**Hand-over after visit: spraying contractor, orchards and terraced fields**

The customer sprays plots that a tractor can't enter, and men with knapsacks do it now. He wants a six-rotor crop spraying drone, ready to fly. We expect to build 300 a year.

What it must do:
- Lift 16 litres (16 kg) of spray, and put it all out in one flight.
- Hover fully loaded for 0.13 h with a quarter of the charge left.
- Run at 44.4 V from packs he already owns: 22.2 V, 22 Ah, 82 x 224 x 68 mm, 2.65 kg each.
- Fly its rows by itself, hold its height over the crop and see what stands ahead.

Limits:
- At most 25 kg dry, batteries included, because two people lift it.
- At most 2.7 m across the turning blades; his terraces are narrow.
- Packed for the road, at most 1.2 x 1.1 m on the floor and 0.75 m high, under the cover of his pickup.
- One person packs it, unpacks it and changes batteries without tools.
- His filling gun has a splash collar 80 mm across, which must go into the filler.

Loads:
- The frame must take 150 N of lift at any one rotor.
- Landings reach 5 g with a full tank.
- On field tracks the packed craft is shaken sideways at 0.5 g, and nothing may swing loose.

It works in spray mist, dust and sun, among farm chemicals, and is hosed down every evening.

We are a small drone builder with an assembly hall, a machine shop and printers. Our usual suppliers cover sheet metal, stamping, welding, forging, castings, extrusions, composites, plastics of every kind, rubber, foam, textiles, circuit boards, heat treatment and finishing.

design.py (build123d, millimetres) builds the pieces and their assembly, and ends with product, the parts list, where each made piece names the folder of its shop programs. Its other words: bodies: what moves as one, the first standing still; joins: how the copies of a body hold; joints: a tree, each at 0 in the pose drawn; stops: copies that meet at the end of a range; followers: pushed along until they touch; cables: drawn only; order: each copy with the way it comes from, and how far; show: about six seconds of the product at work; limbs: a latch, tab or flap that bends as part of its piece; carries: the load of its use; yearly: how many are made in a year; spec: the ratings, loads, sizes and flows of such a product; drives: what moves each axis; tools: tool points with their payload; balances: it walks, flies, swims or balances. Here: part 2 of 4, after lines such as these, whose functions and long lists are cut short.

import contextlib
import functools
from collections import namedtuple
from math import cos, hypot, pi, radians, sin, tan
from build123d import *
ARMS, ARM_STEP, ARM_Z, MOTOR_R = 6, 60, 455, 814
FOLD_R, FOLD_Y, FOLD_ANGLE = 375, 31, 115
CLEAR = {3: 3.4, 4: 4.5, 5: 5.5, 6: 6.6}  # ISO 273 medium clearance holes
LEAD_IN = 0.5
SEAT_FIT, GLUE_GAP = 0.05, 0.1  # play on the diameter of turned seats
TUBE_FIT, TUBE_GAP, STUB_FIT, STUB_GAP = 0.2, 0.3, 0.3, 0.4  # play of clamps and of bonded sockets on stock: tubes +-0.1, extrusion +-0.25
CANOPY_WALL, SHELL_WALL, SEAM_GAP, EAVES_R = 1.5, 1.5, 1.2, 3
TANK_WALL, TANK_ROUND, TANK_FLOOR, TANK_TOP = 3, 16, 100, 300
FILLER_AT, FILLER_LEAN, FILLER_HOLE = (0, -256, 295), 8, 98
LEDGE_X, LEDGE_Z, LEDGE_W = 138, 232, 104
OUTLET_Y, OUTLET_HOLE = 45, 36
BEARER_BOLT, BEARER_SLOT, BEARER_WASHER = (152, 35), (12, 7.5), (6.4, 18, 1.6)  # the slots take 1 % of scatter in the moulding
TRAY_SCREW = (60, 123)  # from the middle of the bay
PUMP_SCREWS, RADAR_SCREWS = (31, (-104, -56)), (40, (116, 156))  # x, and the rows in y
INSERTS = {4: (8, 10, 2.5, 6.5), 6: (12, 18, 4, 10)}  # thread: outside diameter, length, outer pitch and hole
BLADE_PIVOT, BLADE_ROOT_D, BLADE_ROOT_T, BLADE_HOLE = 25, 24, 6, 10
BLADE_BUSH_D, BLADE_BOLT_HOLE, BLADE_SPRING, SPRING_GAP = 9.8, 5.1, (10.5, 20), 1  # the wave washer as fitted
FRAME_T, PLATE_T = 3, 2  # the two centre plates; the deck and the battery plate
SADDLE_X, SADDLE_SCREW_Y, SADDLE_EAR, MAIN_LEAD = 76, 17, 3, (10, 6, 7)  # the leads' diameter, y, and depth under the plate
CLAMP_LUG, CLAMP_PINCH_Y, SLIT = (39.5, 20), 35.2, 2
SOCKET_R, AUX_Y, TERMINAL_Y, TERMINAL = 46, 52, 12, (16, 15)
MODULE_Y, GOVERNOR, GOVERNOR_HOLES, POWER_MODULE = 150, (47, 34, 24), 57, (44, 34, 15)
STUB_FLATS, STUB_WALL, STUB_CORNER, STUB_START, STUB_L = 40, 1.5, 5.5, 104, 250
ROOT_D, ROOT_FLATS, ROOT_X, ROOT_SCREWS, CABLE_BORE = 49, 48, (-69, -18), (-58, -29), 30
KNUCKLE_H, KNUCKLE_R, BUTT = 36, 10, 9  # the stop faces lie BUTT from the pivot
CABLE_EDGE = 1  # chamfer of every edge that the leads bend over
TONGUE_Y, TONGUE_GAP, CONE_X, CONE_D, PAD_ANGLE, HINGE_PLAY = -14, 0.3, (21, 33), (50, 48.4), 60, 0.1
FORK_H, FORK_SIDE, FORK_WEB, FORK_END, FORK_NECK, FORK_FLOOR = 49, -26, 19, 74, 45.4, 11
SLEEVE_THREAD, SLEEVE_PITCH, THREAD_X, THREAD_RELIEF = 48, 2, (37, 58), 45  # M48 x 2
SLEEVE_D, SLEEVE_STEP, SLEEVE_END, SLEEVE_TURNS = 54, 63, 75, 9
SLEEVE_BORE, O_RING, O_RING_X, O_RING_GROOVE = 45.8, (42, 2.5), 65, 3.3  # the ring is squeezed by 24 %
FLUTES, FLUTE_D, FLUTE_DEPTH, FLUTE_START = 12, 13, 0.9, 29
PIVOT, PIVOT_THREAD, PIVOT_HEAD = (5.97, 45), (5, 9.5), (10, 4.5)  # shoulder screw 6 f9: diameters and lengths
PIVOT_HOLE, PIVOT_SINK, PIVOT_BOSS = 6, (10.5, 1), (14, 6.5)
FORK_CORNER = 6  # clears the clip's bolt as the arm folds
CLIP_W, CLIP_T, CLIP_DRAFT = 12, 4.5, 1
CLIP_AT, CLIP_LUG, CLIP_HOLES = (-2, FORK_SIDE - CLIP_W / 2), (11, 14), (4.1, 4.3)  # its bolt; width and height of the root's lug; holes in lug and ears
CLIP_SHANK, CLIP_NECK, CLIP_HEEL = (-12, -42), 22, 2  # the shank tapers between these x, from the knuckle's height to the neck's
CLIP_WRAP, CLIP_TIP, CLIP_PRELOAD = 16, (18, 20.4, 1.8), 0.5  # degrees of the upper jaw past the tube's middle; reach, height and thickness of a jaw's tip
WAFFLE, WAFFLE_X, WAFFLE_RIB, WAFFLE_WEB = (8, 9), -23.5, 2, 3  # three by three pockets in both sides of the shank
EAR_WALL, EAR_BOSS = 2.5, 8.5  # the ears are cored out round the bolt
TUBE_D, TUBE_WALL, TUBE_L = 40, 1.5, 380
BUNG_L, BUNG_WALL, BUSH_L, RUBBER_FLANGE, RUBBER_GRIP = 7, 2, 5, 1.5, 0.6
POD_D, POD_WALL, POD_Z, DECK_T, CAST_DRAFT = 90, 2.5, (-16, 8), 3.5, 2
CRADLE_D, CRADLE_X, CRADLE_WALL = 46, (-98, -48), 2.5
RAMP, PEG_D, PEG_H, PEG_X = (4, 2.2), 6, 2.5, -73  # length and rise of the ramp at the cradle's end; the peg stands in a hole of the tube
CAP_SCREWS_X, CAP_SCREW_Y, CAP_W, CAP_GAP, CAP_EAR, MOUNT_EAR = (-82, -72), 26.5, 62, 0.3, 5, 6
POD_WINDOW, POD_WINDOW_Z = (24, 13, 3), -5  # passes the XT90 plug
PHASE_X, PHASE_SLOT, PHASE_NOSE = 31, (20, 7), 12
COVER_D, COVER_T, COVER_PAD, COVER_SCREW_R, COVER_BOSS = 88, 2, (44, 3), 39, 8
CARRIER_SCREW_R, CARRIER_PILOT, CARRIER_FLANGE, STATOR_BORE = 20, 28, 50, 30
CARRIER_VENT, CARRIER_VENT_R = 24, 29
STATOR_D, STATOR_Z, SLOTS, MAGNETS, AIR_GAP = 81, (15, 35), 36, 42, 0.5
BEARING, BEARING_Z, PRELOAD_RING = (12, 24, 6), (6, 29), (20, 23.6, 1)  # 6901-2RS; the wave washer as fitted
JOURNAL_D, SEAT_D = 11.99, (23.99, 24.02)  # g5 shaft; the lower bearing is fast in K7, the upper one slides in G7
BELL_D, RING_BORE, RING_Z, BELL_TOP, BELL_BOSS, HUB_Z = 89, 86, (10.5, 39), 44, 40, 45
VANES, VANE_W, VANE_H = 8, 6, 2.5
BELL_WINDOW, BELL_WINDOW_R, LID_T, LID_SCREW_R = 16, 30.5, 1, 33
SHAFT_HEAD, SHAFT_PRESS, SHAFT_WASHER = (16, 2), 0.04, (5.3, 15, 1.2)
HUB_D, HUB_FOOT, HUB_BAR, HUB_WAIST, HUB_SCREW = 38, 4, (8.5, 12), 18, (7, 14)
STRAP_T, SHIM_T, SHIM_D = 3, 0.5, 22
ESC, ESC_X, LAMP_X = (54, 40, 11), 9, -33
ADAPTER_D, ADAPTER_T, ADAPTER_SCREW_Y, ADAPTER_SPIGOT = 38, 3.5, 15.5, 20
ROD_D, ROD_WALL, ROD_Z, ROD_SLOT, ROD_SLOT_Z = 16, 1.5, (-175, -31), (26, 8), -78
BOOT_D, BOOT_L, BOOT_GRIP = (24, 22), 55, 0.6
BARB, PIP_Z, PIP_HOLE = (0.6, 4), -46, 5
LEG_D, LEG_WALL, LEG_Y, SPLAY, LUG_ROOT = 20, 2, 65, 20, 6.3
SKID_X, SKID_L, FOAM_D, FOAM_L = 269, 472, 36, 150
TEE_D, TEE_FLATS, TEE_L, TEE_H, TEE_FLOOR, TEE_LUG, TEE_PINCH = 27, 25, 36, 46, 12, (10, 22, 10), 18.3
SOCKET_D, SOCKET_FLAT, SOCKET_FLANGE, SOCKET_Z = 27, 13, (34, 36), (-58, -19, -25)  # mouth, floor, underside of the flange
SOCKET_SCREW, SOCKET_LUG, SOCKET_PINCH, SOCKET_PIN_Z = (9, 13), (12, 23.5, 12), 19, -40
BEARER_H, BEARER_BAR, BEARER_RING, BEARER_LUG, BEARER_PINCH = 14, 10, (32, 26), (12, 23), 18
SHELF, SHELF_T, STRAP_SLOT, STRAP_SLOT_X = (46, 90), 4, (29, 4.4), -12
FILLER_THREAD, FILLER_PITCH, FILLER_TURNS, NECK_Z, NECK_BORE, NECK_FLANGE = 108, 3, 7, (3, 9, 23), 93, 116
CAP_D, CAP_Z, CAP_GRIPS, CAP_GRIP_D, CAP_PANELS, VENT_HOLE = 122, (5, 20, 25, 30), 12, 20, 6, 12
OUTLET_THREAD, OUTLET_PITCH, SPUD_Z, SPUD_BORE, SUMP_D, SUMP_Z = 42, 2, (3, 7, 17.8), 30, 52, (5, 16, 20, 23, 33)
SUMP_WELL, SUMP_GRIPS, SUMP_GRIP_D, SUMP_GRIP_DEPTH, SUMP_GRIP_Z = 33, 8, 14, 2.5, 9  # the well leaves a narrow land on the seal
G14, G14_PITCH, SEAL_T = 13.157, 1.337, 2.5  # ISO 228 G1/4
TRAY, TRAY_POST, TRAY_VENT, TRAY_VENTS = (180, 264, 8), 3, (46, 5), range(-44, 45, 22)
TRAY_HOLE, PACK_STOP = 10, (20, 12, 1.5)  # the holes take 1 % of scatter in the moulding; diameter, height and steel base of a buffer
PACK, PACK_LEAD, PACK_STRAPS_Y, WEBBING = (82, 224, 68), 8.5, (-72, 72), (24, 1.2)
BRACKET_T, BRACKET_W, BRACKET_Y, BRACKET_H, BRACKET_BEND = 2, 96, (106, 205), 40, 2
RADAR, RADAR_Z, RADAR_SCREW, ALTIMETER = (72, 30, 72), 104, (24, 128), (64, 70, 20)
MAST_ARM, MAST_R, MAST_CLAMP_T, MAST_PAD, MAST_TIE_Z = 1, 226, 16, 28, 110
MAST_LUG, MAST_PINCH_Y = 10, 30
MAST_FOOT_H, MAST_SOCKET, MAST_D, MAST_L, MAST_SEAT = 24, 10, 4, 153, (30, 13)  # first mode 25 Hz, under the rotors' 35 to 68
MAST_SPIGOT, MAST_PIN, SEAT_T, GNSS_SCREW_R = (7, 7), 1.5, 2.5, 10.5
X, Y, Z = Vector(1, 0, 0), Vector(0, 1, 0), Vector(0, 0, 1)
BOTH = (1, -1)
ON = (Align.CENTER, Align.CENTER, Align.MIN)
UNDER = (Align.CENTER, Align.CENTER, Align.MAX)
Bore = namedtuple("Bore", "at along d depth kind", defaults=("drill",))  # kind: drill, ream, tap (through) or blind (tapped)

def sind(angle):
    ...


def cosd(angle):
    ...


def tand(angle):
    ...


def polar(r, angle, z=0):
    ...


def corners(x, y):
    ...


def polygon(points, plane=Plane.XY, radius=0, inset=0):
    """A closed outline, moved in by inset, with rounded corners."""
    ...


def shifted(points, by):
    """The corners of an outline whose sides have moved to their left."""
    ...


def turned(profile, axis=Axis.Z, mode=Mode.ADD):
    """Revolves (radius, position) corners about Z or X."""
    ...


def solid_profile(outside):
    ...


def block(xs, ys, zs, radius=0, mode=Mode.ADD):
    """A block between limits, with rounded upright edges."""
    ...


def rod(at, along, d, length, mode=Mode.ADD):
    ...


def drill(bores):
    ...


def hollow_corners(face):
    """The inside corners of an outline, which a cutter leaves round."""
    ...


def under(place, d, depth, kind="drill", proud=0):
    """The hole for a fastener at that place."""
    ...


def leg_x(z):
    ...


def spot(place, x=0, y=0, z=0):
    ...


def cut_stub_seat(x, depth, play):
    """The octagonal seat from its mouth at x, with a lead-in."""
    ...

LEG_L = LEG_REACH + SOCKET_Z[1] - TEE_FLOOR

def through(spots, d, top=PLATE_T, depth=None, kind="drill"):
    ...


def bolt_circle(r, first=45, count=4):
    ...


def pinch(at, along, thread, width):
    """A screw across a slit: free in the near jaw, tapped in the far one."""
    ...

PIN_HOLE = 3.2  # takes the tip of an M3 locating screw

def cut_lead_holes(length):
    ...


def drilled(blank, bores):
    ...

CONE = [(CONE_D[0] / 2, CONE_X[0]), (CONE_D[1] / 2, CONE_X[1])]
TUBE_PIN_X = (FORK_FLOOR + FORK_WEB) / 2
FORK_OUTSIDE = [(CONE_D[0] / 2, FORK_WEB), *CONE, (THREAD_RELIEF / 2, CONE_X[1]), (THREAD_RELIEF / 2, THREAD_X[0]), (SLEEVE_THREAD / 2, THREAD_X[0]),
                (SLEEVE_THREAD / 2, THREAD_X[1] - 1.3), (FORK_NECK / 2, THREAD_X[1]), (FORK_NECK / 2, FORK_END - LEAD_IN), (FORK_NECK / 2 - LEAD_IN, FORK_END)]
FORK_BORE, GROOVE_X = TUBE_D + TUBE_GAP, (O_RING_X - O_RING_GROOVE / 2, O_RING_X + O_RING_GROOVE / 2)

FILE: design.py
FORK_INSIDE = [(FORK_BORE / 2 + LEAD_IN, FORK_END), (FORK_BORE / 2, FORK_END - LEAD_IN), (FORK_BORE / 2, FORK_FLOOR), (CABLE_BORE / 2 + LEAD_IN, FORK_FLOOR),
               (CABLE_BORE / 2, FORK_FLOOR - LEAD_IN), (CABLE_BORE / 2, BUTT + CABLE_EDGE), (CABLE_BORE / 2 + CABLE_EDGE, BUTT)]
PIVOT_Z = FORK_H / 2 - PIVOT_SINK[1]  # under the head; the shoulder is seated in both cheeks
HINGE_FORK_BORES = [Bore((0, FOLD_Y, PIVOT_Z), -Z, PIVOT_HOLE, PIVOT[1], "ream"), Bore((TUBE_PIN_X, 0, FORK_H / 2), -Z, 3, 5, "tap"),
                    Bore((0, FOLD_Y, -FORK_H / 2 - PIVOT_BOSS[1]), Z, *PIVOT_THREAD, "tap")]


def make_hinge_fork():
    rear, top, gap, r = ROOT_X[1] + 0.5, FOLD_Y + BUTT, (KNUCKLE_H + HINGE_PLAY) / 2, SLEEVE_THREAD / 2
    with BuildPart() as fork:
        with BuildSketch() as plan:
            Polygon((rear, FORK_SIDE), (FORK_WEB, FORK_SIDE), (FORK_WEB, top), (2 - BUTT, top), (rear, 8), align=None)
            fillet(plan.vertices().group_by(Axis.Y)[-1], BUTT - 1)
            fillet(plan.vertices().sort_by_distance((rear, FORK_SIDE))[0], FORK_CORNER)
        extrude(amount=FORK_H / 2, both=True)
        turned([(0, FORK_WEB), *FORK_OUTSIDE, (0, FORK_END)], Axis.X)
        turned([(0, FORK_END), *FORK_INSIDE, (0, BUTT)], Axis.X, Mode.SUBTRACT)
        turned([(O_RING[0] / 2, GROOVE_X[0]), (FORK_NECK, GROOVE_X[0]), (FORK_NECK, GROOVE_X[1]), (O_RING[0] / 2, GROOVE_X[1])], Axis.X, Mode.SUBTRACT)
        # Of the cone only a pad is left, opposite the tongue, so that the sleeve can't seat on the fork alone.
        with BuildSketch(Plane.YZ.offset(FORK_WEB)):
            Circle(CONE_D[0] / 2 + 1)
            Circle(r, mode=Mode.SUBTRACT)
            Polygon((0, 0), polar(r, -PAD_ANGLE)[:2], (r / cosd(PAD_ANGLE), 0), polar(r, PAD_ANGLE)[:2], align=None, mode=Mode.SUBTRACT)
        extrude(amount=CONE_X[1] - FORK_WEB, mode=Mode.SUBTRACT)
        block((rear, BUTT), (FORK_SIDE, top), (-gap, gap), mode=Mode.SUBTRACT)
        extrude(polygon([(rear, gap + LEAD_IN), (rear, -gap - LEAD_IN), (rear + gap + LEAD_IN, 0)], Plane.XZ), top, both=True, mode=Mode.SUBTRACT)
        # The seat of the tongue, between the cheeks and across the cone
        block((BUTT, FORK_WEB), (FORK_SIDE, TONGUE_Y + TONGUE_GAP), (-gap, gap), mode=Mode.SUBTRACT)
        block((FORK_WEB, CONE_X[1] + 1), (FORK_SIDE, TONGUE_Y + TONGUE_GAP), (-FORK_H, FORK_H), mode=Mode.SUBTRACT)
        rod((0, FOLD_Y, -FORK_H / 2), -Z, *PIVOT_BOSS)
        rod((0, FOLD_Y, FORK_H / 2), -Z, *PIVOT_SINK, Mode.SUBTRACT)
        drill(HINGE_FORK_BORES)
    return fork.part


# Locked, the sleeve's bore drags on the fork's O-ring; undone, it is still on its thread, whose end meets the ring.
SLEEVE_THREAD_X = (CONE_X[1] + 2, O_RING_X - SLEEVE_TURNS * SLEEVE_PITCH - 1)
SLEEVE_RECESS = [(SLEEVE_BORE / 2, THREAD_X[1] + 2.5), (SLEEVE_THREAD / 2 + 0.3, THREAD_X[1] + 1), (SLEEVE_THREAD / 2 + 0.3, SLEEVE_THREAD_X[1])]
SLEEVE_OUTSIDE = [(SLEEVE_D / 2 - LEAD_IN, CONE_X[0]), (SLEEVE_D / 2, CONE_X[0] + LEAD_IN), (SLEEVE_D / 2, SLEEVE_STEP), (24, SLEEVE_STEP), (24, SLEEVE_END - 5),
                  (25.5, SLEEVE_END - 5), (25.5, SLEEVE_END - 1.5), (24, SLEEVE_END)]
SLEEVE_INSIDE = [(SLEEVE_BORE / 2, SLEEVE_END), *SLEEVE_RECESS, *((SLEEVE_THREAD / 2, x) for x in SLEEVE_THREAD_X[::-1]), (CONE_D[1] / 2, SLEEVE_THREAD_X[0]), *CONE[::-1]]


def make_lock_sleeve():
    with BuildPart() as sleeve:
        turned(SLEEVE_OUTSIDE + SLEEVE_INSIDE)
        with BuildSketch(Plane.XY.offset(FLUTE_START)):
            with PolarLocations((SLEEVE_D + FLUTE_D) / 2 - FLUTE_DEPTH, FLUTES):
                Circle(FLUTE_D / 2)
        extrude(amount=SLEEVE_STEP - FLUTE_START, mode=Mode.SUBTRACT)
    return sleeve.part


# In flight the clip lies along the stub. Swung out, it stands square to the folded neighbour, whose tube lies CLIP_REACH from its bolt.
CLIP_SWING = FOLD_ANGLE - ARM_STEP + 90
CLIP_REACH = FOLD_Y + spot(Rot(0, 0, -FOLD_ANGLE) * Pos(-FOLD_R, -FOLD_Y) * Rot(0, 0, ARM_STEP) * Pos(FOLD_R, 0), *CLIP_AT).Y
CLIP_SEAT = CLIP_PRELOAD - CLIP_REACH  # short of the tube, so that the lip presses that arm on its stop
JAW_ROOT = Vector(CLIP_SEAT, 0) + polar((TUBE_D + CLIP_T) / 2, 45)  # where it leaves the shank's fillet


def clip_side(y):
    """The outline of shank and jaws, which shrinks by the draft from the mould's parting at y = 0."""
    inset, (reach, high, thick), seat = abs(y) * tand(CLIP_DRAFT), CLIP_TIP, Vector(CLIP_SEAT, 0)
    inner, outer, tip, top = TUBE_D / 2 + inset, TUBE_D / 2 + CLIP_T - inset, CLIP_SEAT - reach + inset, KNUCKLE_H / 2 - inset
    rounds = []
    with BuildSketch(Plane.XZ.offset(y)) as side:
        with BuildLine():
            for s, wrap in zip(BOTH, (CLIP_WRAP, 0)):  # the upper jaw snaps over the tube, which rests on the lower one
                lip, crown, neck = (seat + polar(r, s * angle) for r, angle in ((inner, 90 + wrap), (outer, 90), (outer, 30)))
                RadiusArc(seat + (inner, 0), lip, -s * inner)
                Polyline(lip, (tip, s * (high + inset)), (tip, s * (high + thick - inset)))
                TangentArc(crown, (tip, s * (high + thick - inset)), tangent=(-1, 0))
                RadiusArc(crown, neck, s * outer)
                Polyline(neck, (CLIP_SHANK[0], s * top), (CLIP_W, s * top), (CLIP_W, 0))
                rounds += [lip, neck]
        make_face()
        fillet([side.vertices().sort_by_distance(at)[0] for at in rounds], 4)
    return side.sketch


def clip_pockets():
    (w, h), (start, end) = WAFFLE, CLIP_SHANK
    edge = [(0, KNUCKLE_H / 2), (start, KNUCKLE_H / 2), (end, CLIP_NECK / 2)]
    with BuildSketch(Plane.XZ.offset(WAFFLE_WEB / 2)) as pockets:
        with Locations((WAFFLE_X, 0)):
            with GridLocations(w + WAFFLE_RIB, h + WAFFLE_RIB, 3, 3):
                Rectangle(w, h)
        Polygon(*shifted(edge + [(x, -z) for x, z in edge[::-1]], WAFFLE_RIB), align=None, mode=Mode.INTERSECT)
        with Locations(*[(0, s * (KNUCKLE_H + CLIP_LUG[1]) / 4) for s in BOTH]):
            Rectangle(CLIP_W + EAR_WALL, (KNUCKLE_H - CLIP_LUG[1]) / 2 - 2 * EAR_WALL)
        fillet(pockets.vertices(), 1)
    return pockets.sketch


def make_arm_clip():
    half, wide, far, wedge = CLIP_W / 2, CLIP_W / 2 + CLIP_HEEL, -2 * CLIP_REACH, 180 - CLIP_SWING
    apex = half / tand(wedge / 2)
    heel, gap = apex - (half + wide) / tand(wedge), [(x + half - 0.5, z) for x, z in corners(CLIP_W, CLIP_LUG[1] / 2)]
    with BuildPart() as clip:
        loft([clip_side(y) for y in (-wide, 0, wide + 1)], ruled=True)
        with BuildSketch() as plan:  # its back stops it on the root's side when stowed, its heel when swung out
            Polygon((far, -half), (heel - 8, -half), (heel - 3, -wide), (heel, -wide), (apex, half), (far, half), align=None)
            fillet(plan.vertices().sort_by(Axis.X)[-1], half + 0.1)
        extrude(amount=TUBE_D, both=True, mode=Mode.INTERSECT)
        for s in BOTH:
            extrude(Rot(90 - 90 * s, 0, 0) * clip_pockets(), wide, taper=-CLIP_DRAFT, mode=Mode.SUBTRACT)
        Cylinder(EAR_BOSS / 2, KNUCKLE_H - EAR_WALL)
        for s in BOTH:
            extrude(polygon(gap, Plane(Rot(90 * s, 0, 0))), CLIP_W, taper=-CLIP_DRAFT, mode=Mode.SUBTRACT)
        Hole(CLIP_HOLES[1] / 2)
    return clip.part


def tube(d, wall, length, bores=(), axis=Z):
    with BuildPart() as length_of_tube:
        rod((0, 0, 0), axis, d, length)
        rod((0, 0, 0), axis, d - 2 * wall, length, Mode.SUBTRACT)
        drill(bores)
    return length_of_tube.part


ARM_TUBE_BORES = [Bore((TUBE_PIN_X - FORK_FLOOR, 0, TUBE_D / 2), -Z, PIN_HOLE, 3), Bore((MOTOR_R + PEG_X - FOLD_R - FORK_FLOOR, 0, -TUBE_D / 2), Z, PEG_D, 3)]


def make_arm_tube():
    return tube(TUBE_D, TUBE_WALL, TUBE_L, ARM_TUBE_BORES, X)


# ---------------------------------------------------------------- Drive
CAP_SPOTS = [(x, s * CAP_SCREW_Y) for x in CAP_SCREWS_X for s in BOTH]
MOTOR_MOUNT_BORES = (through(bolt_circle(CARRIER_SCREW_R), CLEAR[4], POD_Z[1], DECK_T) + through(CAP_SPOTS, 3, 0, MOUNT_EAR, "tap")
                     + [Bore((x, y, POD_Z[0]), Z, 3, 7.5, "blind") for x, y, _ in bolt_circle(COVER_SCREW_R)])


def saddle(end):
    """The outside of cradle and cap, with a ramp down to the tube."""
    turned(solid_profile([(CRADLE_D / 2 - RAMP[1], CRADLE_X[0]), (CRADLE_D / 2, CRADLE_X[0] + RAMP[0]), (CRADLE_D / 2, end)]), Axis.X)


def saddle_ears(z, way):
    with BuildSketch(Plane((sum(CAP_SCREWS_X) / 2, 0, z), x_dir=X, z_dir=way)) as ears:
        RectangleRounded(CAP_SCREWS_X[1] - CAP_SCREWS_X[0] + 12, CAP_W, 3)
    return ears.sketch


def pod_window(x, grown=0):
    w, h, r = POD_WINDOW
    return polygon(corners(w / 2 + grown, h / 2 + grown), Plane.YZ.offset(x), r + grown)


@functools.cache
def pod_passage():
    """The leads' way from the cradle into the pod, as the side core leaves it."""
    with BuildPart() as passage:
        loft([pod_window(CRADLE_X[1] + x, (BUSH_L - x) * tand(CAST_DRAFT)) for x in (-3, 10)], ruled=True)
    return Pos(0, 0, POD_WINDOW_Z) * passage.part


def phase_slot(z, grown=0):
    with BuildSketch(Plane((PHASE_X, 0, z), x_dir=Y, z_dir=Z)) as slot:
        SlotOverall(*(size + 2 * grown for size in PHASE_SLOT))
    return slot.sketch


@functools.cache
def pod_pocket():
    """The controller's room under the motor, with the bosses of the cover's screws."""
    r, depth = POD_D / 2 - POD_WALL - 0.5, POD_Z[1] - DECK_T - POD_Z[0]
    with BuildPart() as pocket:
        with Locations((0, 0, POD_Z[0])):
            Cone(r, r - depth * tand(CAST_DRAFT), depth, align=ON)
            fillet(pocket.edges().sort_by(Axis.Z)[-1], 1.5)
            with Locations(*bolt_circle(COVER_SCREW_R + 1)):
                Cone(COVER_BOSS / 2 + 0.5, COVER_BOSS / 2 + 0.5 + depth * tand(CAST_DRAFT), depth, align=ON, mode=Mode.SUBTRACT)
    return pocket.part


@functools.cache
def pod_cradle():
    """The tube's room, which ends on a drafted stop."""
    with BuildPart() as room:
        rod((CRADLE_X[0] - 6, 0, 0), X, TUBE_D, 70)
        block((CRADLE_X[0] - 6, CRADLE_X[1] + 5), (-CAP_W, CAP_W), (0, CRADLE_D))
        split(bisect_by=Plane((CRADLE_X[1], 0, -TUBE_D / 2), z_dir=(1, 0, -tand(CAST_DRAFT / 2))), keep=Keep.BOTTOM)
        split(bisect_by=Plane((CRADLE_X[0], 0, -TUBE_D / 2), z_dir=(1, 0, 0.1)), keep=Keep.TOP)
    return room.part


@functools.cache
def motor_mount_casting():
    r, lean, rooms = POD_D / 2, tand(CAST_DRAFT), [pod_cradle(), pod_pocket(), pod_passage()]
    wall, high = CRADLE_X[1] + CRADLE_WALL + 0.5, CRADLE_D / 2 + 1
    with BuildPart() as mount:
        saddle(wall + 5)
        sides = [(CRADLE_X[0], 0), (CRADLE_X[0] + high * lean, -high), (wall - high * lean / 2, -high), (wall, 0), (wall - high * lean / 2, high), (CRADLE_X[0], high)]
        extrude(polygon(sides, Plane.XZ), CRADLE_D, both=True, mode=Mode.INTERSECT)
        extrude(saddle_ears(0, -Z), MOUNT_EAR, taper=CAST_DRAFT)
        for way, height in ((1, POD_Z[1] - 0.5), (-1, -POD_Z[0] - 1)):
            with BuildSketch(Plane((-r + 2, 0, 0), x_dir=X, z_dir=Z * way)):
                Rectangle(8, 33)
            extrude(amount=height, taper=CAST_DRAFT)
        turned([(0, POD_Z[0]), (r + POD_Z[0] * lean, POD_Z[0]), (r, 0), (r - POD_Z[1] * lean, POD_Z[1]), (0, POD_Z[1])])
        for room in rooms:
            add(room, mode=Mode.SUBTRACT)
        with Locations((PEG_X, 0, -TUBE_D / 2 - 1)):  # the peg sets the rotor upright and keeps the drive on its arm
            Cone(PEG_D / 2, PEG_D / 2 - (PEG_H + 1) * lean, PEG_H + 1, align=ON)
        chamfer(mount.edges(Select.LAST).sort_by(Axis.Z)[-1], LEAD_IN)
    return mount.part


def make_motor_mount():
    casting = motor_mount_casting()
    with BuildPart() as mount:
        add(casting)
        rod((0, 0, POD_Z[1]), -Z, CARRIER_PILOT, DECK_T, Mode.SUBTRACT)
        extrude(phase_slot(POD_Z[1]), -DECK_T, mode=Mode.SUBTRACT)
        drill(MOTOR_MOUNT_BORES)
    return mount.part


CAP_END = CRADLE_X[1] - 0.2
MOUNT_CAP_BORES = through(CAP_SPOTS, CLEAR[3], CAP_GAP + CAP_EAR, CAP_EAR)


def mount_cap_casting():
    """Its ears seat on the mount's once the tube is pinched by CAP_GAP."""
    with BuildPart() as cap:
        saddle(CAP_END + 1)
        split(bisect_by=Plane.XY.offset(CAP_GAP))
        extrude(saddle_ears(CAP_GAP, Z), CAP_EAR, taper=CAST_DRAFT)
        for x, way in ((CRADLE_X[0], -1), (CAP_END, 1)):
            split(bisect_by=Plane((x, 0, 0), z_dir=(way, 0, tand(CAST_DRAFT / 2))), keep=Keep.BOTTOM)
        rod((CRADLE_X[0], 0, 0), X, TUBE_D, CAP_END - CRADLE_X[0], Mode.SUBTRACT)
    return cap.part


def make_mount_cap():
    return drilled(mount_cap_casting(), MOUNT_CAP_BORES)


def make_cable_bush():
    """It stays on the controller's leads, and shuts the pod's window behind their plug."""
    with BuildPart() as bush:
        extrude(pod_window(0, 1), RUBBER_FLANGE, dir=-X)
        extrude(pod_window(0, RUBBER_GRIP / 2), BUSH_L, dir=X)
        chamfer(bush.edges().group_by(Axis.X)[-1], 0.8)
        cut_lead_holes(BUSH_L)
    return bush.part


POD_COVER_OUTSIDE = [(COVER_D / 2 - 1, 0), (COVER_D / 2, 1), (COVER_D / 2, COVER_T), (COVER_PAD[0] / 2, COVER_T), (COVER_PAD[0] / 2, COVER_T + COVER_PAD[1])]
POD_COVER_BORES = ([Bore(at, Z, CLEAR[3], COVER_T) for at in bolt_circle(COVER_SCREW_R)] + [Bore((LAMP_X, 0, 0), Z, 8, COVER_T)]
                   + [Bore((0, s * ADAPTER_SCREW_Y, 0), Z, 3, COVER_T + COVER_PAD[1], "tap") for s in BOTH])


def make_pod_cover():
    """Closes the pod, and cools the controller that is potted on its pad."""
    with BuildPart() as cover:
        turned(solid_profile(POD_COVER_OUTSIDE))
        drill(POD_COVER_BORES)
    return cover.part


(FAST_R, SLIDING_R), PILOT_R, POST_R = (d / 2 for d in SEAT_D), (CARRIER_PILOT - GLUE_GAP) / 2, (STATOR_BORE - SEAT_FIT) / 2
PRELOAD_Z = BEARING_Z[1] - PRELOAD_RING[2]  # the wave washer lifts the upper bearing, and loads the lower one the way that the thrust does
CARRIER_OUTSIDE = [(PILOT_R - 0.3, BEARING_Z[0]), (PILOT_R, BEARING_Z[0] + 0.3), (PILOT_R, POD_Z[1]), (CARRIER_FLANGE / 2, POD_Z[1]), (CARRIER_FLANGE / 2, STATOR_Z[0]),
                   (POST_R, STATOR_Z[0]), (POST_R, STATOR_Z[1] - LEAD_IN), (POST_R - LEAD_IN, STATOR_Z[1])]
CARRIER_INSIDE = [(SLIDING_R + 0.3, STATOR_Z[1]), (SLIDING_R, STATOR_Z[1] - 0.3), (SLIDING_R, PRELOAD_Z), (FAST_R - 1.5, PRELOAD_Z),
                  (FAST_R - 1.5, BEARING_Z[0] + BEARING[2]), (FAST_R, BEARING_Z[0] + BEARING[2]), (FAST_R, BEARING_Z[0] + 0.3), (FAST_R + 0.3, BEARING_Z[0])]
STATOR_CARRIER_BORES = through(bolt_circle(CARRIER_SCREW_R), 4, STATOR_Z[0], STATOR_Z[0] - POD_Z[1], "tap")


def make_stator_carrier():
    with BuildPart() as carrier:
        turned(CARRIER_OUTSIDE + CARRIER_INSIDE)
        with BuildSketch(Plane.XY.offset(POD_Z[1])):  # lets air into the stator's holes
            with PolarLocations(CARRIER_VENT_R, 4):
                Circle(CARRIER_VENT / 2)
        extrude(amount=STATOR_Z[0] - POD_Z[1], mode=Mode.SUBTRACT)
        drill(STATOR_CARRIER_BORES)
    return carrier.part


SPIGOT_R, SPIGOT_Z, SHAFT_R = (RING_BORE - SEAT_FIT) / 2, RING_Z[1] - 3, BEARING[0] / 2
BELL_OUTSIDE = [(SHAFT_R + 1.5, STATOR_Z[1]), (SHAFT_R + 1.5, SPIGOT_Z), (SPIGOT_R - 0.3, SPIGOT_Z), (SPIGOT_R, SPIGOT_Z + 0.3), (SPIGOT_R, RING_Z[1]), (BELL_D / 2, RING_Z[1]),
                (BELL_D / 2, BELL_TOP - 2), (BELL_D / 2 - 2, BELL_TOP), (BELL_BOSS / 2, BELL_TOP), (BELL_BOSS / 2, HUB_Z - 0.3), (BELL_BOSS / 2 - 0.3, HUB_Z)]
BELL_INSIDE = [(SHAFT_R + LEAD_IN, HUB_Z), (SHAFT_R, HUB_Z - LEAD_IN), (SHAFT_R, STATOR_Z[1])]
MOTOR_BELL_BORES = through(corners(*HUB_SCREW), 3, HUB_Z, HUB_Z - SPIGOT_Z, "tap") + through(bolt_circle(LID_SCREW_R), 3, BELL_TOP, BELL_TOP - RING_Z[1], "tap")


def make_motor_bell():
    with BuildPart() as bell:
        turned(BELL_OUTSIDE + BELL_INSIDE)
        with BuildSketch(Plane.XY.offset(SPIGOT_Z)):  # room for the windings
            Circle(SPIGOT_R - 2)
            Circle(BELL_BOSS / 2, mode=Mode.SUBTRACT)
        extrude(amount=RING_Z[1] - SPIGOT_Z, mode=Mode.SUBTRACT)
        with BuildSketch(Plane.XY.offset(RING_Z[1])):
            with PolarLocations(BELL_WINDOW_R, VANES, 180 / VANES):
                Circle(BELL_WINDOW / 2)
        extrude(amount=BELL_TOP - RING_Z[1], mode=Mode.SUBTRACT)
        with BuildSketch(Plane.XY.offset(BELL_TOP)) as ducts:  # the vanes fling air from the windows out under the lid
            Circle(BELL_D / 2 + 8)
            Circle(BELL_BOSS / 2 + 1.5, mode=Mode.SUBTRACT)
            with PolarLocations(BELL_D / 2, VANES):
                Rectangle(BELL_D, VANE_W, mode=Mode.SUBTRACT)
            fillet(ducts.vertices(), 4.2)
        extrude(amount=-VANE_H, mode=Mode.SUBTRACT)
        drill(MOTOR_BELL_BORES)
    return bell.part


def make_bell_lid():
    with BuildPart() as lid:
        with BuildSketch():
            Circle(BELL_D / 2 - 2.5)
            Circle(BELL_BOSS / 2 + 0.3, mode=Mode.SUBTRACT)
            with Locations(*bolt_circle(LID_SCREW_R)):
                Circle(CLEAR[3] / 2, mode=Mode.SUBTRACT)
        extrude(amount=LID_T)
    return lid.part


SHAFT_END = BEARING_Z[0] + 0.2  # short of the bearing's face, so that the washer bears on the ring
JOURNAL_R = JOURNAL_D / 2
SHAFT_OUTSIDE = [(SHAFT_R - LEAD_IN, SHAFT_END), (JOURNAL_R, SHAFT_END + LEAD_IN), (JOURNAL_R, STATOR_Z[1]), (SHAFT_R + SHAFT_PRESS / 2, STATOR_Z[1] + 0.5),
                 (SHAFT_R + SHAFT_PRESS / 2, HUB_Z), (SHAFT_HEAD[0] / 2 - 0.03, HUB_Z), (SHAFT_HEAD[0] / 2 - 0.03, HUB_Z + SHAFT_HEAD[1] - LEAD_IN),
                 (SHAFT_HEAD[0] / 2 - LEAD_IN, HUB_Z + SHAFT_HEAD[1])]
MOTOR_SHAFT_BORES = [Bore((0, 0, SHAFT_END), Z, 5, 10.5, "blind")]


SPACER_D, SPACER_L = (12.2, 15), BEARING_Z[1] - BEARING_Z[0] - BEARING[2]


def make_bearing_spacer():
    """Between the inner rings, so that the shaft's screw doesn't clamp through the balls."""
    return make_ring(*SPACER_D, SPACER_L)


def make_motor_shaft():
    with BuildPart() as shaft:
        turned(solid_profile(SHAFT_OUTSIDE))
        drill(MOTOR_SHAFT_BORES)
    return shaft.part


PIVOT_SPOTS = [(s * BLADE_PIVOT, 0) for s in BOTH]
PROPELLER_HUB_BORES = through(corners(*HUB_SCREW), CLEAR[3], HUB_FOOT) + through(PIVOT_SPOTS, BLADE_BOLT_HOLE, HUB_BAR[1], HUB_BAR[1] - HUB_BAR[0])


def hub_bar(z):
    with BuildSketch(Plane.XY.offset(z)) as bar:
        Rectangle(2 * BLADE_PIVOT, HUB_WAIST)
        with Locations(*PIVOT_SPOTS):
            Circle(BLADE_ROOT_D / 2)
        fillet(bar.vertices().filter_by(lambda v: abs(v.Y) > 1), 8)
    return bar.sketch


def make_propeller_hub():
    with BuildPart() as hub:
        extrude(hub_bar(HUB_FOOT), HUB_BAR[1] - HUB_FOOT, dir=Z)
        turned([(HUB_D / 2, 0), (HUB_D, 0), (HUB_D, HUB_BAR[0]), (HUB_D / 2, HUB_BAR[0])], mode=Mode.SUBTRACT)
        Cylinder(HUB_D / 2, HUB_FOOT, align=ON)
        Cylinder(SHAFT_HEAD[0] / 2, SHAFT_HEAD[1] + 0.5, align=ON, mode=Mode.SUBTRACT)
        drill(PROPELLER_HUB_BORES)
    return hub.part


BLADE_BUSH_L = BLADE_ROOT_T + 2 * SHIM_T + SPRING_GAP
BLADE_BUSH_OUTSIDE = [(BLADE_BUSH_D / 2 - 0.3, 0), (BLADE_BUSH_D / 2, 0.3), (BLADE_BUSH_D / 2, BLADE_BUSH_L - 0.3), (BLADE_BUSH_D / 2 - 0.3, BLADE_BUSH_L)]


def make_blade_bush():
    """The bolt clamps it between hub and strap; the blade swings on it, braked by a wave washer."""
    with BuildPart() as bush:
        turned(solid_profile(BLADE_BUSH_OUTSIDE))
        Hole(BLADE_BOLT_HOLE / 2)
    return bush.part


def make_hub_strap():
    with BuildPart() as strap:
        extrude(hub_bar(0), STRAP_T, dir=Z)
        drill(through(PIVOT_SPOTS, BLADE_BOLT_HOLE, STRAP_T))
    return strap.part


# ---------------------------------------------------------------- Drop rods
ADAPTER_END = -ADAPTER_T - ADAPTER_SPIGOT
BARB_R, BARB_Z = ROD_D / 2 + BARB[0], ADAPTER_END + BARB[1]
ADAPTER_OUTSIDE = [(ROD_D / 2 - 1, ADAPTER_END), (BARB_R, BARB_Z - 1), (BARB_R, BARB_Z), (ROD_D / 2, BARB_Z), (ROD_D / 2, -ADAPTER_T),
                   (ADAPTER_D / 2 - 0.3, -ADAPTER_T), (ADAPTER_D / 2, 0.3 - ADAPTER_T), (ADAPTER_D / 2, 0)]
ROD_ADAPTER_BORES = through([(0, s * ADAPTER_SCREW_Y) for s in BOTH], CLEAR[3], 0, ADAPTER_T)


def make_rod_adapter():
    with BuildPart() as adapter:
        turned(solid_profile(ADAPTER_OUTSIDE))
        drill(ROD_ADAPTER_BORES)
    return adapter.part


def make_rod_root():
    """A silicone sleeve, stretched over adapter and rod, which yields when the rod strikes."""
    bore = (ROD_D - BOOT_GRIP) / 2
    with BuildPart() as root:
        turned([(bore, 0), (bore, -BOOT_L), (BOOT_D[1] / 2 - 1, -BOOT_L), (BOOT_D[1] / 2, 2 - BOOT_L), (BOOT_D[0] / 2, 0)])
        for s in BOTH:  # pips that catch in the rod's holes
            rod((0, s * ROD_D / 2, PIP_Z + ADAPTER_T), Y * -s, PIP_HOLE - 0.4, 1.2)
    return root.part


DROP_ROD_BORES = [Bore((0, s * ROD_D / 2, PIP_Z - ROD_Z[0]), Y * -s, PIP_HOLE, 3) for s in BOTH]


def make_drop_rod():
    blank = tube(ROD_D, ROD_WALL, ROD_Z[1] - ROD_Z[0], DROP_ROD_BORES)
    with BuildPart() as drop:
        add(blank)
        with BuildSketch(Plane((0, 0, ROD_SLOT_Z - ROD_Z[0]), x_dir=Z, z_dir=-X)):
            SlotOverall(*ROD_SLOT)
        extrude(amount=ROD_D, mode=Mode.SUBTRACT)
    return drop.part


# ---------------------------------------------------------------- Landing gear
LEVEL = Rot(0, SPLAY, 0)  # the craft's axes, seen from a leg's
SOCKET_PINCH_AT = (SOCKET_LUG[0] / 2, SOCKET_PINCH, SOCKET_Z[0] + SOCKET_LUG[2] / 2)
LEG_SOCKET_BORES = (pinch(SOCKET_PINCH_AT, -X, 4, SOCKET_LUG[0]) + [Bore((SOCKET_FLAT, 0, SOCKET_PIN_Z), -X, 3, 3, "tap")]
                    + [under(LEVEL * Pos(x, y), 4, 9, "blind") for x, y in corners(*SOCKET_SCREW)])
LEG_BORE = LEG_D + TUBE_FIT


def cut_tube_seat(at, along, depth):
    rod(at, along, LEG_BORE, depth, Mode.SUBTRACT)
    add(Solid.make_cone(LEG_BORE / 2 + LEAD_IN, LEG_BORE / 2, LEAD_IN, Plane(at, z_dir=along)), mode=Mode.SUBTRACT)


def make_leg_socket():
    mouth, floor, flange = SOCKET_Z
    with BuildPart() as socket:
        with BuildSketch(Plane.XY.offset(flange)):
            RectangleRounded(*SOCKET_FLANGE, 3)
        extrude(amount=-2 * flange)
        split(bisect_by=Plane(LEVEL), keep=Keep.BOTTOM)
        with BuildSketch(Plane.XY.offset(mouth)) as barrel:
            Circle(SOCKET_D / 2)
            Rectangle(*SOCKET_LUG[:2], align=(Align.CENTER, Align.MIN))
            fillet(hollow_corners(barrel.face()), LUG_ROOT)
            Rectangle(2 * SOCKET_FLAT, 2 * SOCKET_D, mode=Mode.INTERSECT)
        extrude(amount=flange - mouth)
        block((-SOCKET_D, SOCKET_D), (SOCKET_FLAT - 0.5, SOCKET_D), (mouth + SOCKET_LUG[2], flange), mode=Mode.SUBTRACT)
        cut_tube_seat((0, 0, mouth), Z, floor - mouth)
        block((-SLIT / 2, SLIT / 2), (-SOCKET_D, SOCKET_D), (mouth, SOCKET_SLIT_END), mode=Mode.SUBTRACT)
        drill(LEG_SOCKET_BORES)
    return socket.part


SOCKET_SLIT_END = SOCKET_Z[0] + 2 * SOCKET_LUG[2]
BEARER_Z = LEDGE_Z + BEARER_H / 2
BEARER_PIN = (BEARER_Z - FOAM_D / 2) / cosd(SPLAY) - TEE_FLOOR - (LEG_D - LEG_WALL) / 2 * tand(SPLAY)  # where the bearer's level locating screw crosses the leg's wall
LEG_BORES = [Bore((LEG_D / 2, 0, LEG_L + SOCKET_PIN_Z - SOCKET_Z[1]), -X, PIN_HOLE, 4), Bore((LEG_D / 2, 0, BEARER_PIN), -X, 4, 4)]
SKID_BORES = [Bore((LEG_D / 2, SKID_L / 2 + s * LEG_Y, 0), -X, CLEAR[3], LEG_D) for s in BOTH]


def make_leg():
    return tube(LEG_D, LEG_WALL, LEG_L, LEG_BORES)


def make_skid():
    return tube(LEG_D, LEG_WALL, SKID_L, SKID_BORES, Y)


FOAM_WALL = (FOAM_D - LEG_D + 1) / 2


def make_foam_sleeve():
    return tube(FOAM_D, FOAM_WALL, FOAM_L)


TEE_PINCHES = [(TEE_LUG[0] / 2, s * TEE_PINCH, TEE_H - TEE_LUG[2] / 2) for s in BOTH]
TEE_SLIT_END, TEE_CHEEK = TEE_H - 2 * TEE_LUG[2], 12
SKID_TEE_BORES = [bore for at in TEE_PINCHES for bore in pinch(at, -X, 3, TEE_LUG[0])] + [Bore((TEE_FLATS / 2, 0, 0), -X, CLEAR[3], TEE_FLATS)]

def make_skid_tee():
    with BuildPart() as tee:
        with BuildSketch() as barrel:
            Circle(TEE_FLATS / 2 - 0.2)
            Rectangle(TEE_LUG[0], 2 * TEE_LUG[1])
            fillet(hollow_corners(barrel.face()), LUG_ROOT)
        extrude(amount=TEE_H)
        for s in BOTH:
            block((-TEE_D, TEE_D), sorted((s * TEE_CHEEK, s * TEE_L)), (0, TEE_H - TEE_LUG[2]), mode=Mode.SUBTRACT)
        block((-TEE_D, TEE_D), (-TEE_CHEEK, TEE_CHEEK), (-TEE_D / 2 - 0.5, TEE_D / 2 + 0.5))
        rod((0, -TEE_L / 2, 0), Y, TEE_D, TEE_L)
        with BuildSketch(Plane.XZ):
            Circle(TEE_D / 2)
            Rectangle(TEE_D, TEE_H, align=(Align.CENTER, Align.MIN))
            Rectangle(TEE_FLATS, 2 * TEE_H, mode=Mode.INTERSECT)
        extrude(amount=TEE_L, both=True, mode=Mode.INTERSECT)
        cut_tube_seat((0, 0, TEE_H), -Z, TEE_H - TEE_FLOOR)
        for s in BOTH:
            cut_tube_seat((0, s * TEE_L / 2, 0), Y * -s, TEE_L / 2)
        block((-SLIT / 2, SLIT / 2), (-TEE_L, TEE_L), (TEE_SLIT_END, TEE_H), mode=Mode.SUBTRACT)
        drill(SKID_TEE_BORES)
    return tee.part


BEARER_X = leg_x(BEARER_Z)
BEARER_PINCHES = [(BEARER_LUG[0] / 2, s * (LEG_Y + BEARER_PINCH), 0) for s in BOTH]
TANK_BEARER_BORES = ([bore for at in BEARER_PINCHES for bore in pinch(at, -X, 4, BEARER_LUG[0])]
                     + [Bore((BEARER_RING[0] / 2, s * LEG_Y, 0), -X, 3, 6.5, "tap") for s in BOTH])


def make_tank_bearer():
    up = Vector(-sind(SPLAY), 0, cosd(SPLAY))
    with BuildPart() as bearer:
        for height, shelf in ((BEARER_H, False), (SHELF_T, True)):
            with BuildSketch(Plane.XY.offset(-BEARER_H / 2)) as plan:
                Rectangle(BEARER_BAR, 2 * LEG_Y)
                for s in BOTH:
                    with Locations((0, s * LEG_Y)):
                        SlotOverall(*BEARER_RING)
                    with Locations((0, s * (LEG_Y + BEARER_LUG[1] / 2))):
                        Rectangle(*BEARER_LUG)
                if shelf:
                    Rectangle(*SHELF, align=(Align.MAX, Align.CENTER))
                fillet(plan.vertices().filter_by(lambda v: abs(v.X) > BEARER_BAR / 2 - 0.1 and abs(abs(v.Y) - LEG_Y) > 1 and abs(v.Y) < LEG_Y + BEARER_PINCH), 3.2)
                if shelf:
                    with Locations((STRAP_SLOT_X, 0)):
                        SlotOverall(*STRAP_SLOT, rotation=90, mode=Mode.SUBTRACT)
                    with Locations(*[(BEARER_BOLT[0] - BEARER_X, s * BEARER_BOLT[1]) for s in BOTH]):
                        SlotOverall(*BEARER_SLOT, mode=Mode.SUBTRACT)
            extrude(amount=height)
        for s in BOTH:
            rod(Vector(0, s * LEG_Y, 0) - up * BEARER_H, up, LEG_BORE, 2 * BEARER_H, Mode.SUBTRACT)
            for rise in (0, 2 * LEAD_IN):
                with BuildSketch(Plane((BEARER_H / 2 * tand(SPLAY), s * LEG_Y, rise - BEARER_H / 2))):
                    Ellipse(*(r + LEAD_IN - rise for r in (LEG_BORE / 2 / cosd(SPLAY), LEG_BORE / 2)))
            loft(ruled=True, mode=Mode.SUBTRACT)
            with Locations((0, s * (LEG_Y + BEARER_LUG[1]))):
                Box(SLIT, 2 * BEARER_LUG[1], BEARER_H, mode=Mode.SUBTRACT)
        drill(TANK_BEARER_BORES)
    return bearer.part


# ---------------------------------------------------------------- Tank fittings, battery plate and radar bracket
def spud_profile(hole, flange, thread, pitch, bore, heights):
    """Outside and inside of a threaded neck that is spin-welded into the tank."""
    collar, start, top = heights
    relief = thread / 2 - 0.75 * pitch
    return ([(hole / 2 - 1, -TANK_WALL), (hole / 2 - 0.1, 1 - TANK_WALL), (hole / 2 - 0.1, 0), (flange / 2, 0), (flange / 2, collar), (relief, collar), (relief, start),
             (thread / 2, start), (thread / 2, top - pitch / 2), (thread / 2 - pitch / 2, top)], [(bore / 2, top), (bore / 2, -TANK_WALL)])


NECK_OUTSIDE, NECK_INSIDE = spud_profile(FILLER_HOLE, NECK_FLANGE, FILLER_THREAD, FILLER_PITCH, NECK_BORE, NECK_Z)
SPUD_OUTSIDE, SPUD_INSIDE = spud_profile(OUTLET_HOLE, SUMP_D, OUTLET_THREAD, OUTLET_PITCH, SPUD_BORE, SPUD_Z)


def make_filler_neck():
    with BuildPart() as neck:
        turned(NECK_OUTSIDE + NECK_INSIDE)
    return neck.part


def make_outlet_neck():
    with BuildPart() as neck:
        turned(SPUD_OUTSIDE + SPUD_INSIDE)
    return neck.part


def threaded_mouth(thread, mouth, end, ceiling):
    return [(thread / 2 + 0.5, ceiling), (thread / 2 + 0.5, end), (thread / 2, end), (thread / 2, mouth)]


FILLER_CAP_OUTSIDE = [(CAP_D / 2 - 1, CAP_Z[0]), (CAP_D / 2, CAP_Z[0] + 1), (CAP_D / 2, CAP_Z[3] - 4), (CAP_D / 2 - 4, CAP_Z[3])]
FILLER_CAP_INSIDE = [(VENT_HOLE / 2, CAP_Z[3]), (VENT_HOLE / 2, CAP_Z[2]), *threaded_mouth(FILLER_THREAD, *CAP_Z[:3])]
SUMP_OUTSIDE = [(SUMP_D / 2 - 0.5, SUMP_Z[0]), (SUMP_D / 2, SUMP_Z[0] + 0.5), (SUMP_D / 2, SUMP_Z[4] - 5), (SUMP_D / 2 - 5, SUMP_Z[4])]
SUMP_INSIDE = [(G14 / 2, SUMP_Z[4]), (G14 / 2, SUMP_Z[3]), (SUMP_WELL / 2, SUMP_Z[3]), (SUMP_WELL / 2, SUMP_Z[2]), *threaded_mouth(OUTLET_THREAD, *SUMP_Z[:3])]
GRIP_R, GRIP_Z, PANEL_R, PANEL_DEPTH = (CAP_D + CAP_GRIP_D) / 2 - 3, CAP_Z[0] + 6, (18, 50), 1.5


def make_filler_cap():
    with BuildPart() as cap:
        turned(FILLER_CAP_OUTSIDE + FILLER_CAP_INSIDE)
        with BuildSketch(Plane.XY.offset(GRIP_Z)):
            with PolarLocations(GRIP_R, CAP_GRIPS):
                Circle(CAP_GRIP_D / 2)
        extrude(amount=CAP_Z[3], mode=Mode.SUBTRACT)
        with BuildSketch(Plane.XY.offset(CAP_Z[3])) as panels:
            Circle(PANEL_R[1])
            Circle(PANEL_R[0], mode=Mode.SUBTRACT)
            with PolarLocations(PANEL_R[1] / 2, CAP_PANELS):
                Rectangle(CAP_D / 2, 5, mode=Mode.SUBTRACT)
            fillet(panels.vertices(), 4.5)
        extrude(amount=-PANEL_DEPTH, mode=Mode.SUBTRACT)
    return cap.part


def make_outlet_cover():
    with BuildPart() as cover:
        turned(SUMP_OUTSIDE + SUMP_INSIDE)
        with BuildSketch(Plane.XY.offset(SUMP_GRIP_Z)):
            with PolarLocations((SUMP_D + SUMP_GRIP_D) / 2 - SUMP_GRIP_DEPTH, SUMP_GRIPS):
                Circle(SUMP_GRIP_D / 2)
        extrude(amount=SUMP_Z[4], mode=Mode.SUBTRACT)
    return cover.part


def make_cap_gasket():
    return tube(FILLER_THREAD + 1.2, (FILLER_THREAD + 1.2 - NECK_BORE) / 2, SEAL_T)


def make_battery_plate():
    with BuildPart() as plate:
        with BuildSketch():
            RectangleRounded(*TRAY)
            for s in BOTH:
                with Locations(*[(s * (PACK[0] + 1), y) for y in PACK_STRAPS_Y]):
                    SlotOverall(*STRAP_SLOT, rotation=90, mode=Mode.SUBTRACT)
                with Locations(*[(s * PACK[0] / 2, y) for y in TRAY_VENTS]):
                    SlotOverall(*TRAY_VENT, rotation=30 * s, mode=Mode.SUBTRACT)
            with Locations(*corners(*TRAY_SCREW)):
                Circle(TRAY_HOLE / 2, mode=Mode.SUBTRACT)
        extrude(amount=PLATE_T)
    return plate.part


RADAR_SPOTS = [(s * RADAR_SCREWS[0], y) for y in RADAR_SCREWS[1] for s in BOTH]


def make_radar_bracket():
    """z = 0 is its underside."""
    (start, end), t = BRACKET_Y, BRACKET_T
    with BuildPart() as bracket:
        with BuildSketch(Plane.YZ) as side:
            Polygon((start, 0), (end, 0), (end, BRACKET_H), (end - t, BRACKET_H), (end - t, t), (start, t), align=None)
            fillet(side.vertices().sort_by_distance((end, 0))[0], BRACKET_BEND + t)
            fillet(side.vertices().sort_by_distance((end - t, t))[0], BRACKET_BEND)
        extrude(amount=BRACKET_W / 2, both=True)
        drill(through(RADAR_SPOTS, CLEAR[4], t) + [Bore((s * RADAR_SCREW[0], end, RADAR_SCREW[1] - TANK_FLOOR + t), -Y, CLEAR[3], t) for s in BOTH])
    return bracket.part


# ---------------------------------------------------------------- Satellite receiver's mast
def cross_hole(z, width):
    """For a pin; those at both ends of the mast set the compass along the craft."""
    return Bore((width / 2, 0, z), -X, MAST_PIN, width)


FOOT_PIN, SEAT_PIN = (-MAST_SPIGOT[1] / 2, MAST_CLAMP_T), (MAST_SOCKET / 2, 8)  # z and length
GNSS_SPOTS = bolt_circle(GNSS_SCREW_R, 90 - MAST_ARM * ARM_STEP, 2)
MAST_CLAMP_BORES = (pinch((0, MAST_PINCH_Y, MAST_LUG / 2), -Z, 3, MAST_LUG)
                    + [Bore((0, 0, MAST_PAD), -Z, MAST_SPIGOT[0], MAST_PAD - STUB_FLATS / 2), cross_hole(MAST_PAD + FOOT_PIN[0], FOOT_PIN[1])])
FOOT_R = (MAST_SPIGOT[0] - SEAT_FIT) / 2
MAST_FOOT_OUTSIDE = [(FOOT_R - LEAD_IN, -MAST_SPIGOT[1]), (FOOT_R, LEAD_IN - MAST_SPIGOT[1]), (FOOT_R, 0), (7, 0), (7, 9), (4, MAST_FOOT_H)]
MAST_SEAT_OUTSIDE = [(3.5, 0), (5, MAST_SEAT[1] - SEAT_T), (MAST_SEAT[0] / 2, MAST_SEAT[1] - SEAT_T), (MAST_SEAT[0] / 2, MAST_SEAT[1])]
MAST_FOOT_BORES = [Bore((0, 0, MAST_FOOT_H), -Z, MAST_D + GLUE_GAP, MAST_FOOT_H + MAST_SPIGOT[1]), cross_hole(FOOT_PIN[0], MAST_SPIGOT[0])]
MAST_BORES = [cross_hole(z, MAST_D) for z in (MAST_SPIGOT[1] + FOOT_PIN[0], MAST_L - MAST_SOCKET + SEAT_PIN[0])]
MAST_SEAT_BORES = [Bore((0, 0, 0), Z, MAST_D + GLUE_GAP, MAST_SOCKET), cross_hole(SEAT_PIN[0], SEAT_PIN[1] + 1)] + through(GNSS_SPOTS, CLEAR[3], MAST_SEAT[1], SEAT_T)
GNSS_TAPS = [Bore(at, Z, 3, 5) for at in GNSS_SPOTS]


def make_mast_clamp():
    with BuildPart() as clamp:
        with BuildSketch(Plane.YZ) as ring:
            Circle(STUB_FLATS / 2 + 3.5)
            Rectangle(MAST_LUG + 4, MAST_PAD, align=(Align.CENTER, Align.MIN))
            Rectangle(MAST_PINCH_Y + 4, MAST_LUG, align=(Align.MIN, Align.CENTER))
            fillet(hollow_corners(ring.face()), STUB_CORNER)
        extrude(amount=MAST_CLAMP_T / 2, both=True)
        cut_stub_seat(-MAST_CLAMP_T / 2, MAST_CLAMP_T, STUB_FIT)
        block((-MAST_CLAMP_T, MAST_CLAMP_T), (0, STUB_FLATS), (-SLIT / 2, SLIT / 2), mode=Mode.SUBTRACT)
        drill(MAST_CLAMP_BORES)
    return clamp.part


def make_mast_foot():
    with BuildPart() as foot:
        turned(solid_profile(MAST_FOOT_OUTSIDE))
        drill(MAST_FOOT_BORES)
    return foot.part


def make_mast():
    with BuildPart() as mast:
        Cylinder(MAST_D / 2, MAST_L, align=ON)
        drill(MAST_BORES)
    return mast.part


def make_mast_seat():
    with BuildPart() as seat:
        turned(solid_profile(MAST_SEAT_OUTSIDE))
        drill(MAST_SEAT_BORES)
    return seat.part


# ---------------------------------------------------------------- Standard parts
HEADS = {"ISO4762": {3: (5.5, 3, 2.5), 4: (7, 4, 3), 6: (10, 6, 5)},
         "ISO7380": {3: (5.7, 1.65, 2), 4: (7.6, 2.2, 2.5), 5: (9.5, 2.75, 3), 6: (10.5, 3.3, 4)}}  # across, high, key
LOCKNUTS = {3: (5.5, 2.4, 4), 4: (7, 3.2, 5), 5: (8, 4.7, 6.2)}  # ISO 10511: flats, hexagon, height


def hexagon(flats, z, height, mode=Mode.ADD):
    extrude(polygon([p[:2] for p in bolt_circle(flats / 2 / cosd(30), 0, 6)], Plane.XY.offset(z)), height, dir=Z, mode=mode)


def make_screw(standard, d, length):
    across, high, key = HEADS[standard][d]
    r = across / 2
    crown = [(r, 0.9 * high), (0.9 * r, high)] if standard == "ISO4762" else [(r, 0.15 * high), (0.85 * r, 0.55 * high), (0.5 * r, high)]
    with BuildPart() as screw:
        turned([(0, -length), (0.39 * d, -length), (d / 2, 0.11 * d - length), (d / 2, 0), (r, 0), *crown, (0, high)])
        hexagon(key, 0.45 * high, high, Mode.SUBTRACT)
    return screw.part


def make_pivot_screw():
    (d, length), (thread_d, tail), (across, high) = PIVOT, PIVOT_THREAD, PIVOT_HEAD
    with BuildPart() as screw:
        Cylinder(across / 2, high, align=ON)
        Cylinder(d / 2, length, align=UNDER)
        chamfer(screw.edges().sort_by(Axis.Z)[0], 0.3)
        Cylinder(thread_d / 2, length + tail, align=UNDER)
        hexagon(3, high - 2.5, high, Mode.SUBTRACT)
    return screw.part


def make_canopy_screw():
    with BuildPart() as screw:
        turned([(0, -9.5), (0.3, -9.5), (1.45, -7.2), (1.45, 0), (2.75, 0), (2.75, 1.4), (1.8, 2.4), (0, 2.4)])
        for xs, ys in (((-1.3, 1.3), (-0.3, 0.3)), ((-0.3, 0.3), (-1.3, 1.3))):
            block(xs, ys, (1.1, 3), mode=Mode.SUBTRACT)
    return screw.part


def make_locknut(d):
    flats, body, height = LOCKNUTS[d]
    with BuildPart() as nut:
        hexagon(flats, 0, body)
        Cylinder(0.45 * flats, height, align=ON)
        Hole(d / 2)
    return nut.part


def make_post(length):
    with BuildPart() as post:
        hexagon(5.5, 0, length)
        Hole(1.5)
    return post.part


def make_insert(thread):
    d, length, _, hole = INSERTS[thread]
    with BuildPart() as insert:
        turned([(thread / 2, 0), (thread / 2, -length), (hole / 2, -length), (d / 2, 1.5 - length), (d / 2, 0)])
        Box(d, 0.15 * d, 0.15 * d, align=UNDER, mode=Mode.SUBTRACT)
    return insert.part


def make_o_ring():
    with BuildPart() as ring:
        Torus(sum(O_RING) / 2, O_RING[1] / 2)
    return ring.part


def make_pin(length):
    with BuildPart() as pin:
        Cylinder(MAST_PIN / 2 + 0.02, length)  # over its ridges
        chamfer(pin.edges().filter_by(GeomType.CIRCLE), 0.2)
    return pin.part


def make_ring(bore, outside, height):
    return tube(outside, (outside - bore) / 2, height)


# ---------------------------------------------------------------- Bought units
def make_stator():
    low, high = STATOR_Z
    with BuildPart() as stator:
        with BuildSketch(Plane.XY.offset(low)):
            Circle(STATOR_D / 2)
            with PolarLocations(STATOR_D / 2, SLOTS):
                Rectangle(3, 1.6, mode=Mode.SUBTRACT)
            Circle(STATOR_BORE / 2, mode=Mode.SUBTRACT)
            with PolarLocations(21.5, 8):
                Circle(4.5, mode=Mode.SUBTRACT)
        extrude(amount=high - low)
        with BuildSketch(Plane.XY.offset(low - 3)):  # the coils
            with PolarLocations(33, SLOTS):
                Rectangle(10, 4.4)
        extrude(amount=high - low + 6)
    return stator.part


def make_magnet_ring():
    face = STATOR_D / 2 + AIR_GAP
    with BuildPart() as ring:
        turned([(RING_BORE / 2, RING_Z[0]), (BELL_D / 2, RING_Z[0]), (BELL_D / 2, RING_Z[1]), (RING_BORE / 2, RING_Z[1])])
        with BuildSketch(Plane.XY.offset(STATOR_Z[0])):
            with PolarLocations(face, MAGNETS):
                Rectangle(2.5, 5, align=(Align.MIN, Align.CENTER))
        extrude(amount=STATOR_Z[1] - STATOR_Z[0])
    return ring.part


def make_case(size, ports=()):
    """A cased module; each port is a socket (x, side in y, width)."""
    w, length, h = size
    with BuildPart() as case:
        block((-w / 2, w / 2), (-length / 2, length / 2), (0, h), 3)
        chamfer(case.edges().group_by(Axis.Z)[-1], 1)
        for x, side, width in ports:
            with Locations((x, side * length / 2, h / 2)):
                Box(width, 2 * PORT_PROUD, 6)
    return case.part


PORT_PROUD = 4


def make_motor_controller():
    """In the pod's coordinates. Its socket slides onto the phase plug as the cover is shut."""
    case = Pos(ESC_X, 0, POD_Z[0] + COVER_PAD[1]) * make_case(ESC)
    mouth = POD_Z[1] - DECK_T - 1.5
    with BuildPart() as controller:
        add(case)
        extrude(phase_slot(mouth, 1.4), -7)
        extrude(phase_slot(mouth, -0.12), POD_Z[1] - PHASE_NOSE - mouth - 0.5, mode=Mode.SUBTRACT)
    return controller.part


def make_phase_plug():
    with BuildPart() as plug:
        extrude(phase_slot(POD_Z[1], -0.1), -PHASE_NOSE)
        chamfer(plug.edges().group_by(Axis.Z)[0], 1)
        extrude(phase_slot(POD_Z[1], 2), 3.6)
    return plug.part


def make_pump_governor():
    case = make_case(GOVERNOR)
    with BuildPart() as governor:
        add(case)
        with BuildSketch():
            SlotOverall(GOVERNOR_HOLES + 9, 12)
        extrude(amount=2)
        drill(through([(s * GOVERNOR_HOLES / 2, 0) for s in BOTH], CLEAR[3], 2))
    return governor.part


def keyed(w, h, x, wall=0):
    """The section of an XT plug: two corners are cut off."""
    y, key = w / 2, h / 4
    return polygon([(-y, 0), (y - key, 0), (y, key), (y, h - key), (y - key, h), (-y, h)], Plane.YZ.offset(x), inset=wall)


def make_socket(size):
    w, h, length, nose = size
    with BuildPart() as socket:
        extrude(keyed(w, h, -4), length + 4, dir=X)
        extrude(keyed(w, h, length - nose, 1), nose, dir=X, mode=Mode.SUBTRACT)
    return socket.part


def make_plug(size):
    w, h, length, nose = size
    with BuildPart() as plug:
        extrude(keyed(w, h, length), 1.5 * nose, dir=X)
        extrude(keyed(w, h, length - nose, 0.98), nose, dir=X)
    return plug.part


def make_terminal():
    with BuildPart() as terminal:
        Box(TERMINAL[0], TERMINAL[0], TERMINAL[1], align=UNDER)
        rod((0, 0, -TERMINAL[1]), Z, 6, 10, Mode.SUBTRACT)
    return terminal.part


def make_ring_lug():
    with BuildPart() as lug:
        Cylinder(7, 1.5, align=UNDER)
        block((0, 12), (-4.5, 4.5), (-1.5, 0))
        rod((10, 0, -2), X, MAIN_LEAD[0], 12)
        Hole(3.2)
    return lug.part


def make_terminal_boot():
    """Pushed up over terminal, screw and lug; z = 0 is the terminal's end."""
    a, b = TERMINAL[0] / 2 - 0.1, MAIN_LEAD[0] / 2 + 0.2
    with BuildPart() as boot:
        block((-a - 1.2, a + 1.2), (-a - 1.2, a + 1.2), (-8.5, 10), 1.2)
        block((0, 26), (-b - 1.2, b + 1.2), (-8.5, 3.5))
        block((-a, a), (-a, a), (-7.3, 10), mode=Mode.SUBTRACT)
        block((0, 26), (-b, b), (-7.3, 10), mode=Mode.SUBTRACT)
    return boot.part


POWER_WAY = Vector(1, 0, -1).normalized()  # of the main leads through their grommet


def make_cable_grommet(hole, wall=SHELL_WALL, leads=None, way=Z):
    """With leads, each (x, y, diameter), it has a membrane that is pierced for them."""
    r = hole / 2
    with BuildPart() as grommet:
        turned([(r - 2, -1.5), (r + 2.5, -1.5), (r + 2.5, 0), (r, 0), (r, wall), (r + 0.7, wall), (r - 0.5, wall + 1.5), (r - 2, wall + 1.5)])
        if leads is not None:
            Cylinder(r, 1.5, align=UNDER)
            drill([Bore(Vector(x, y) - way * 8, way, d, 16) for x, y, d in leads])
    return grommet.part
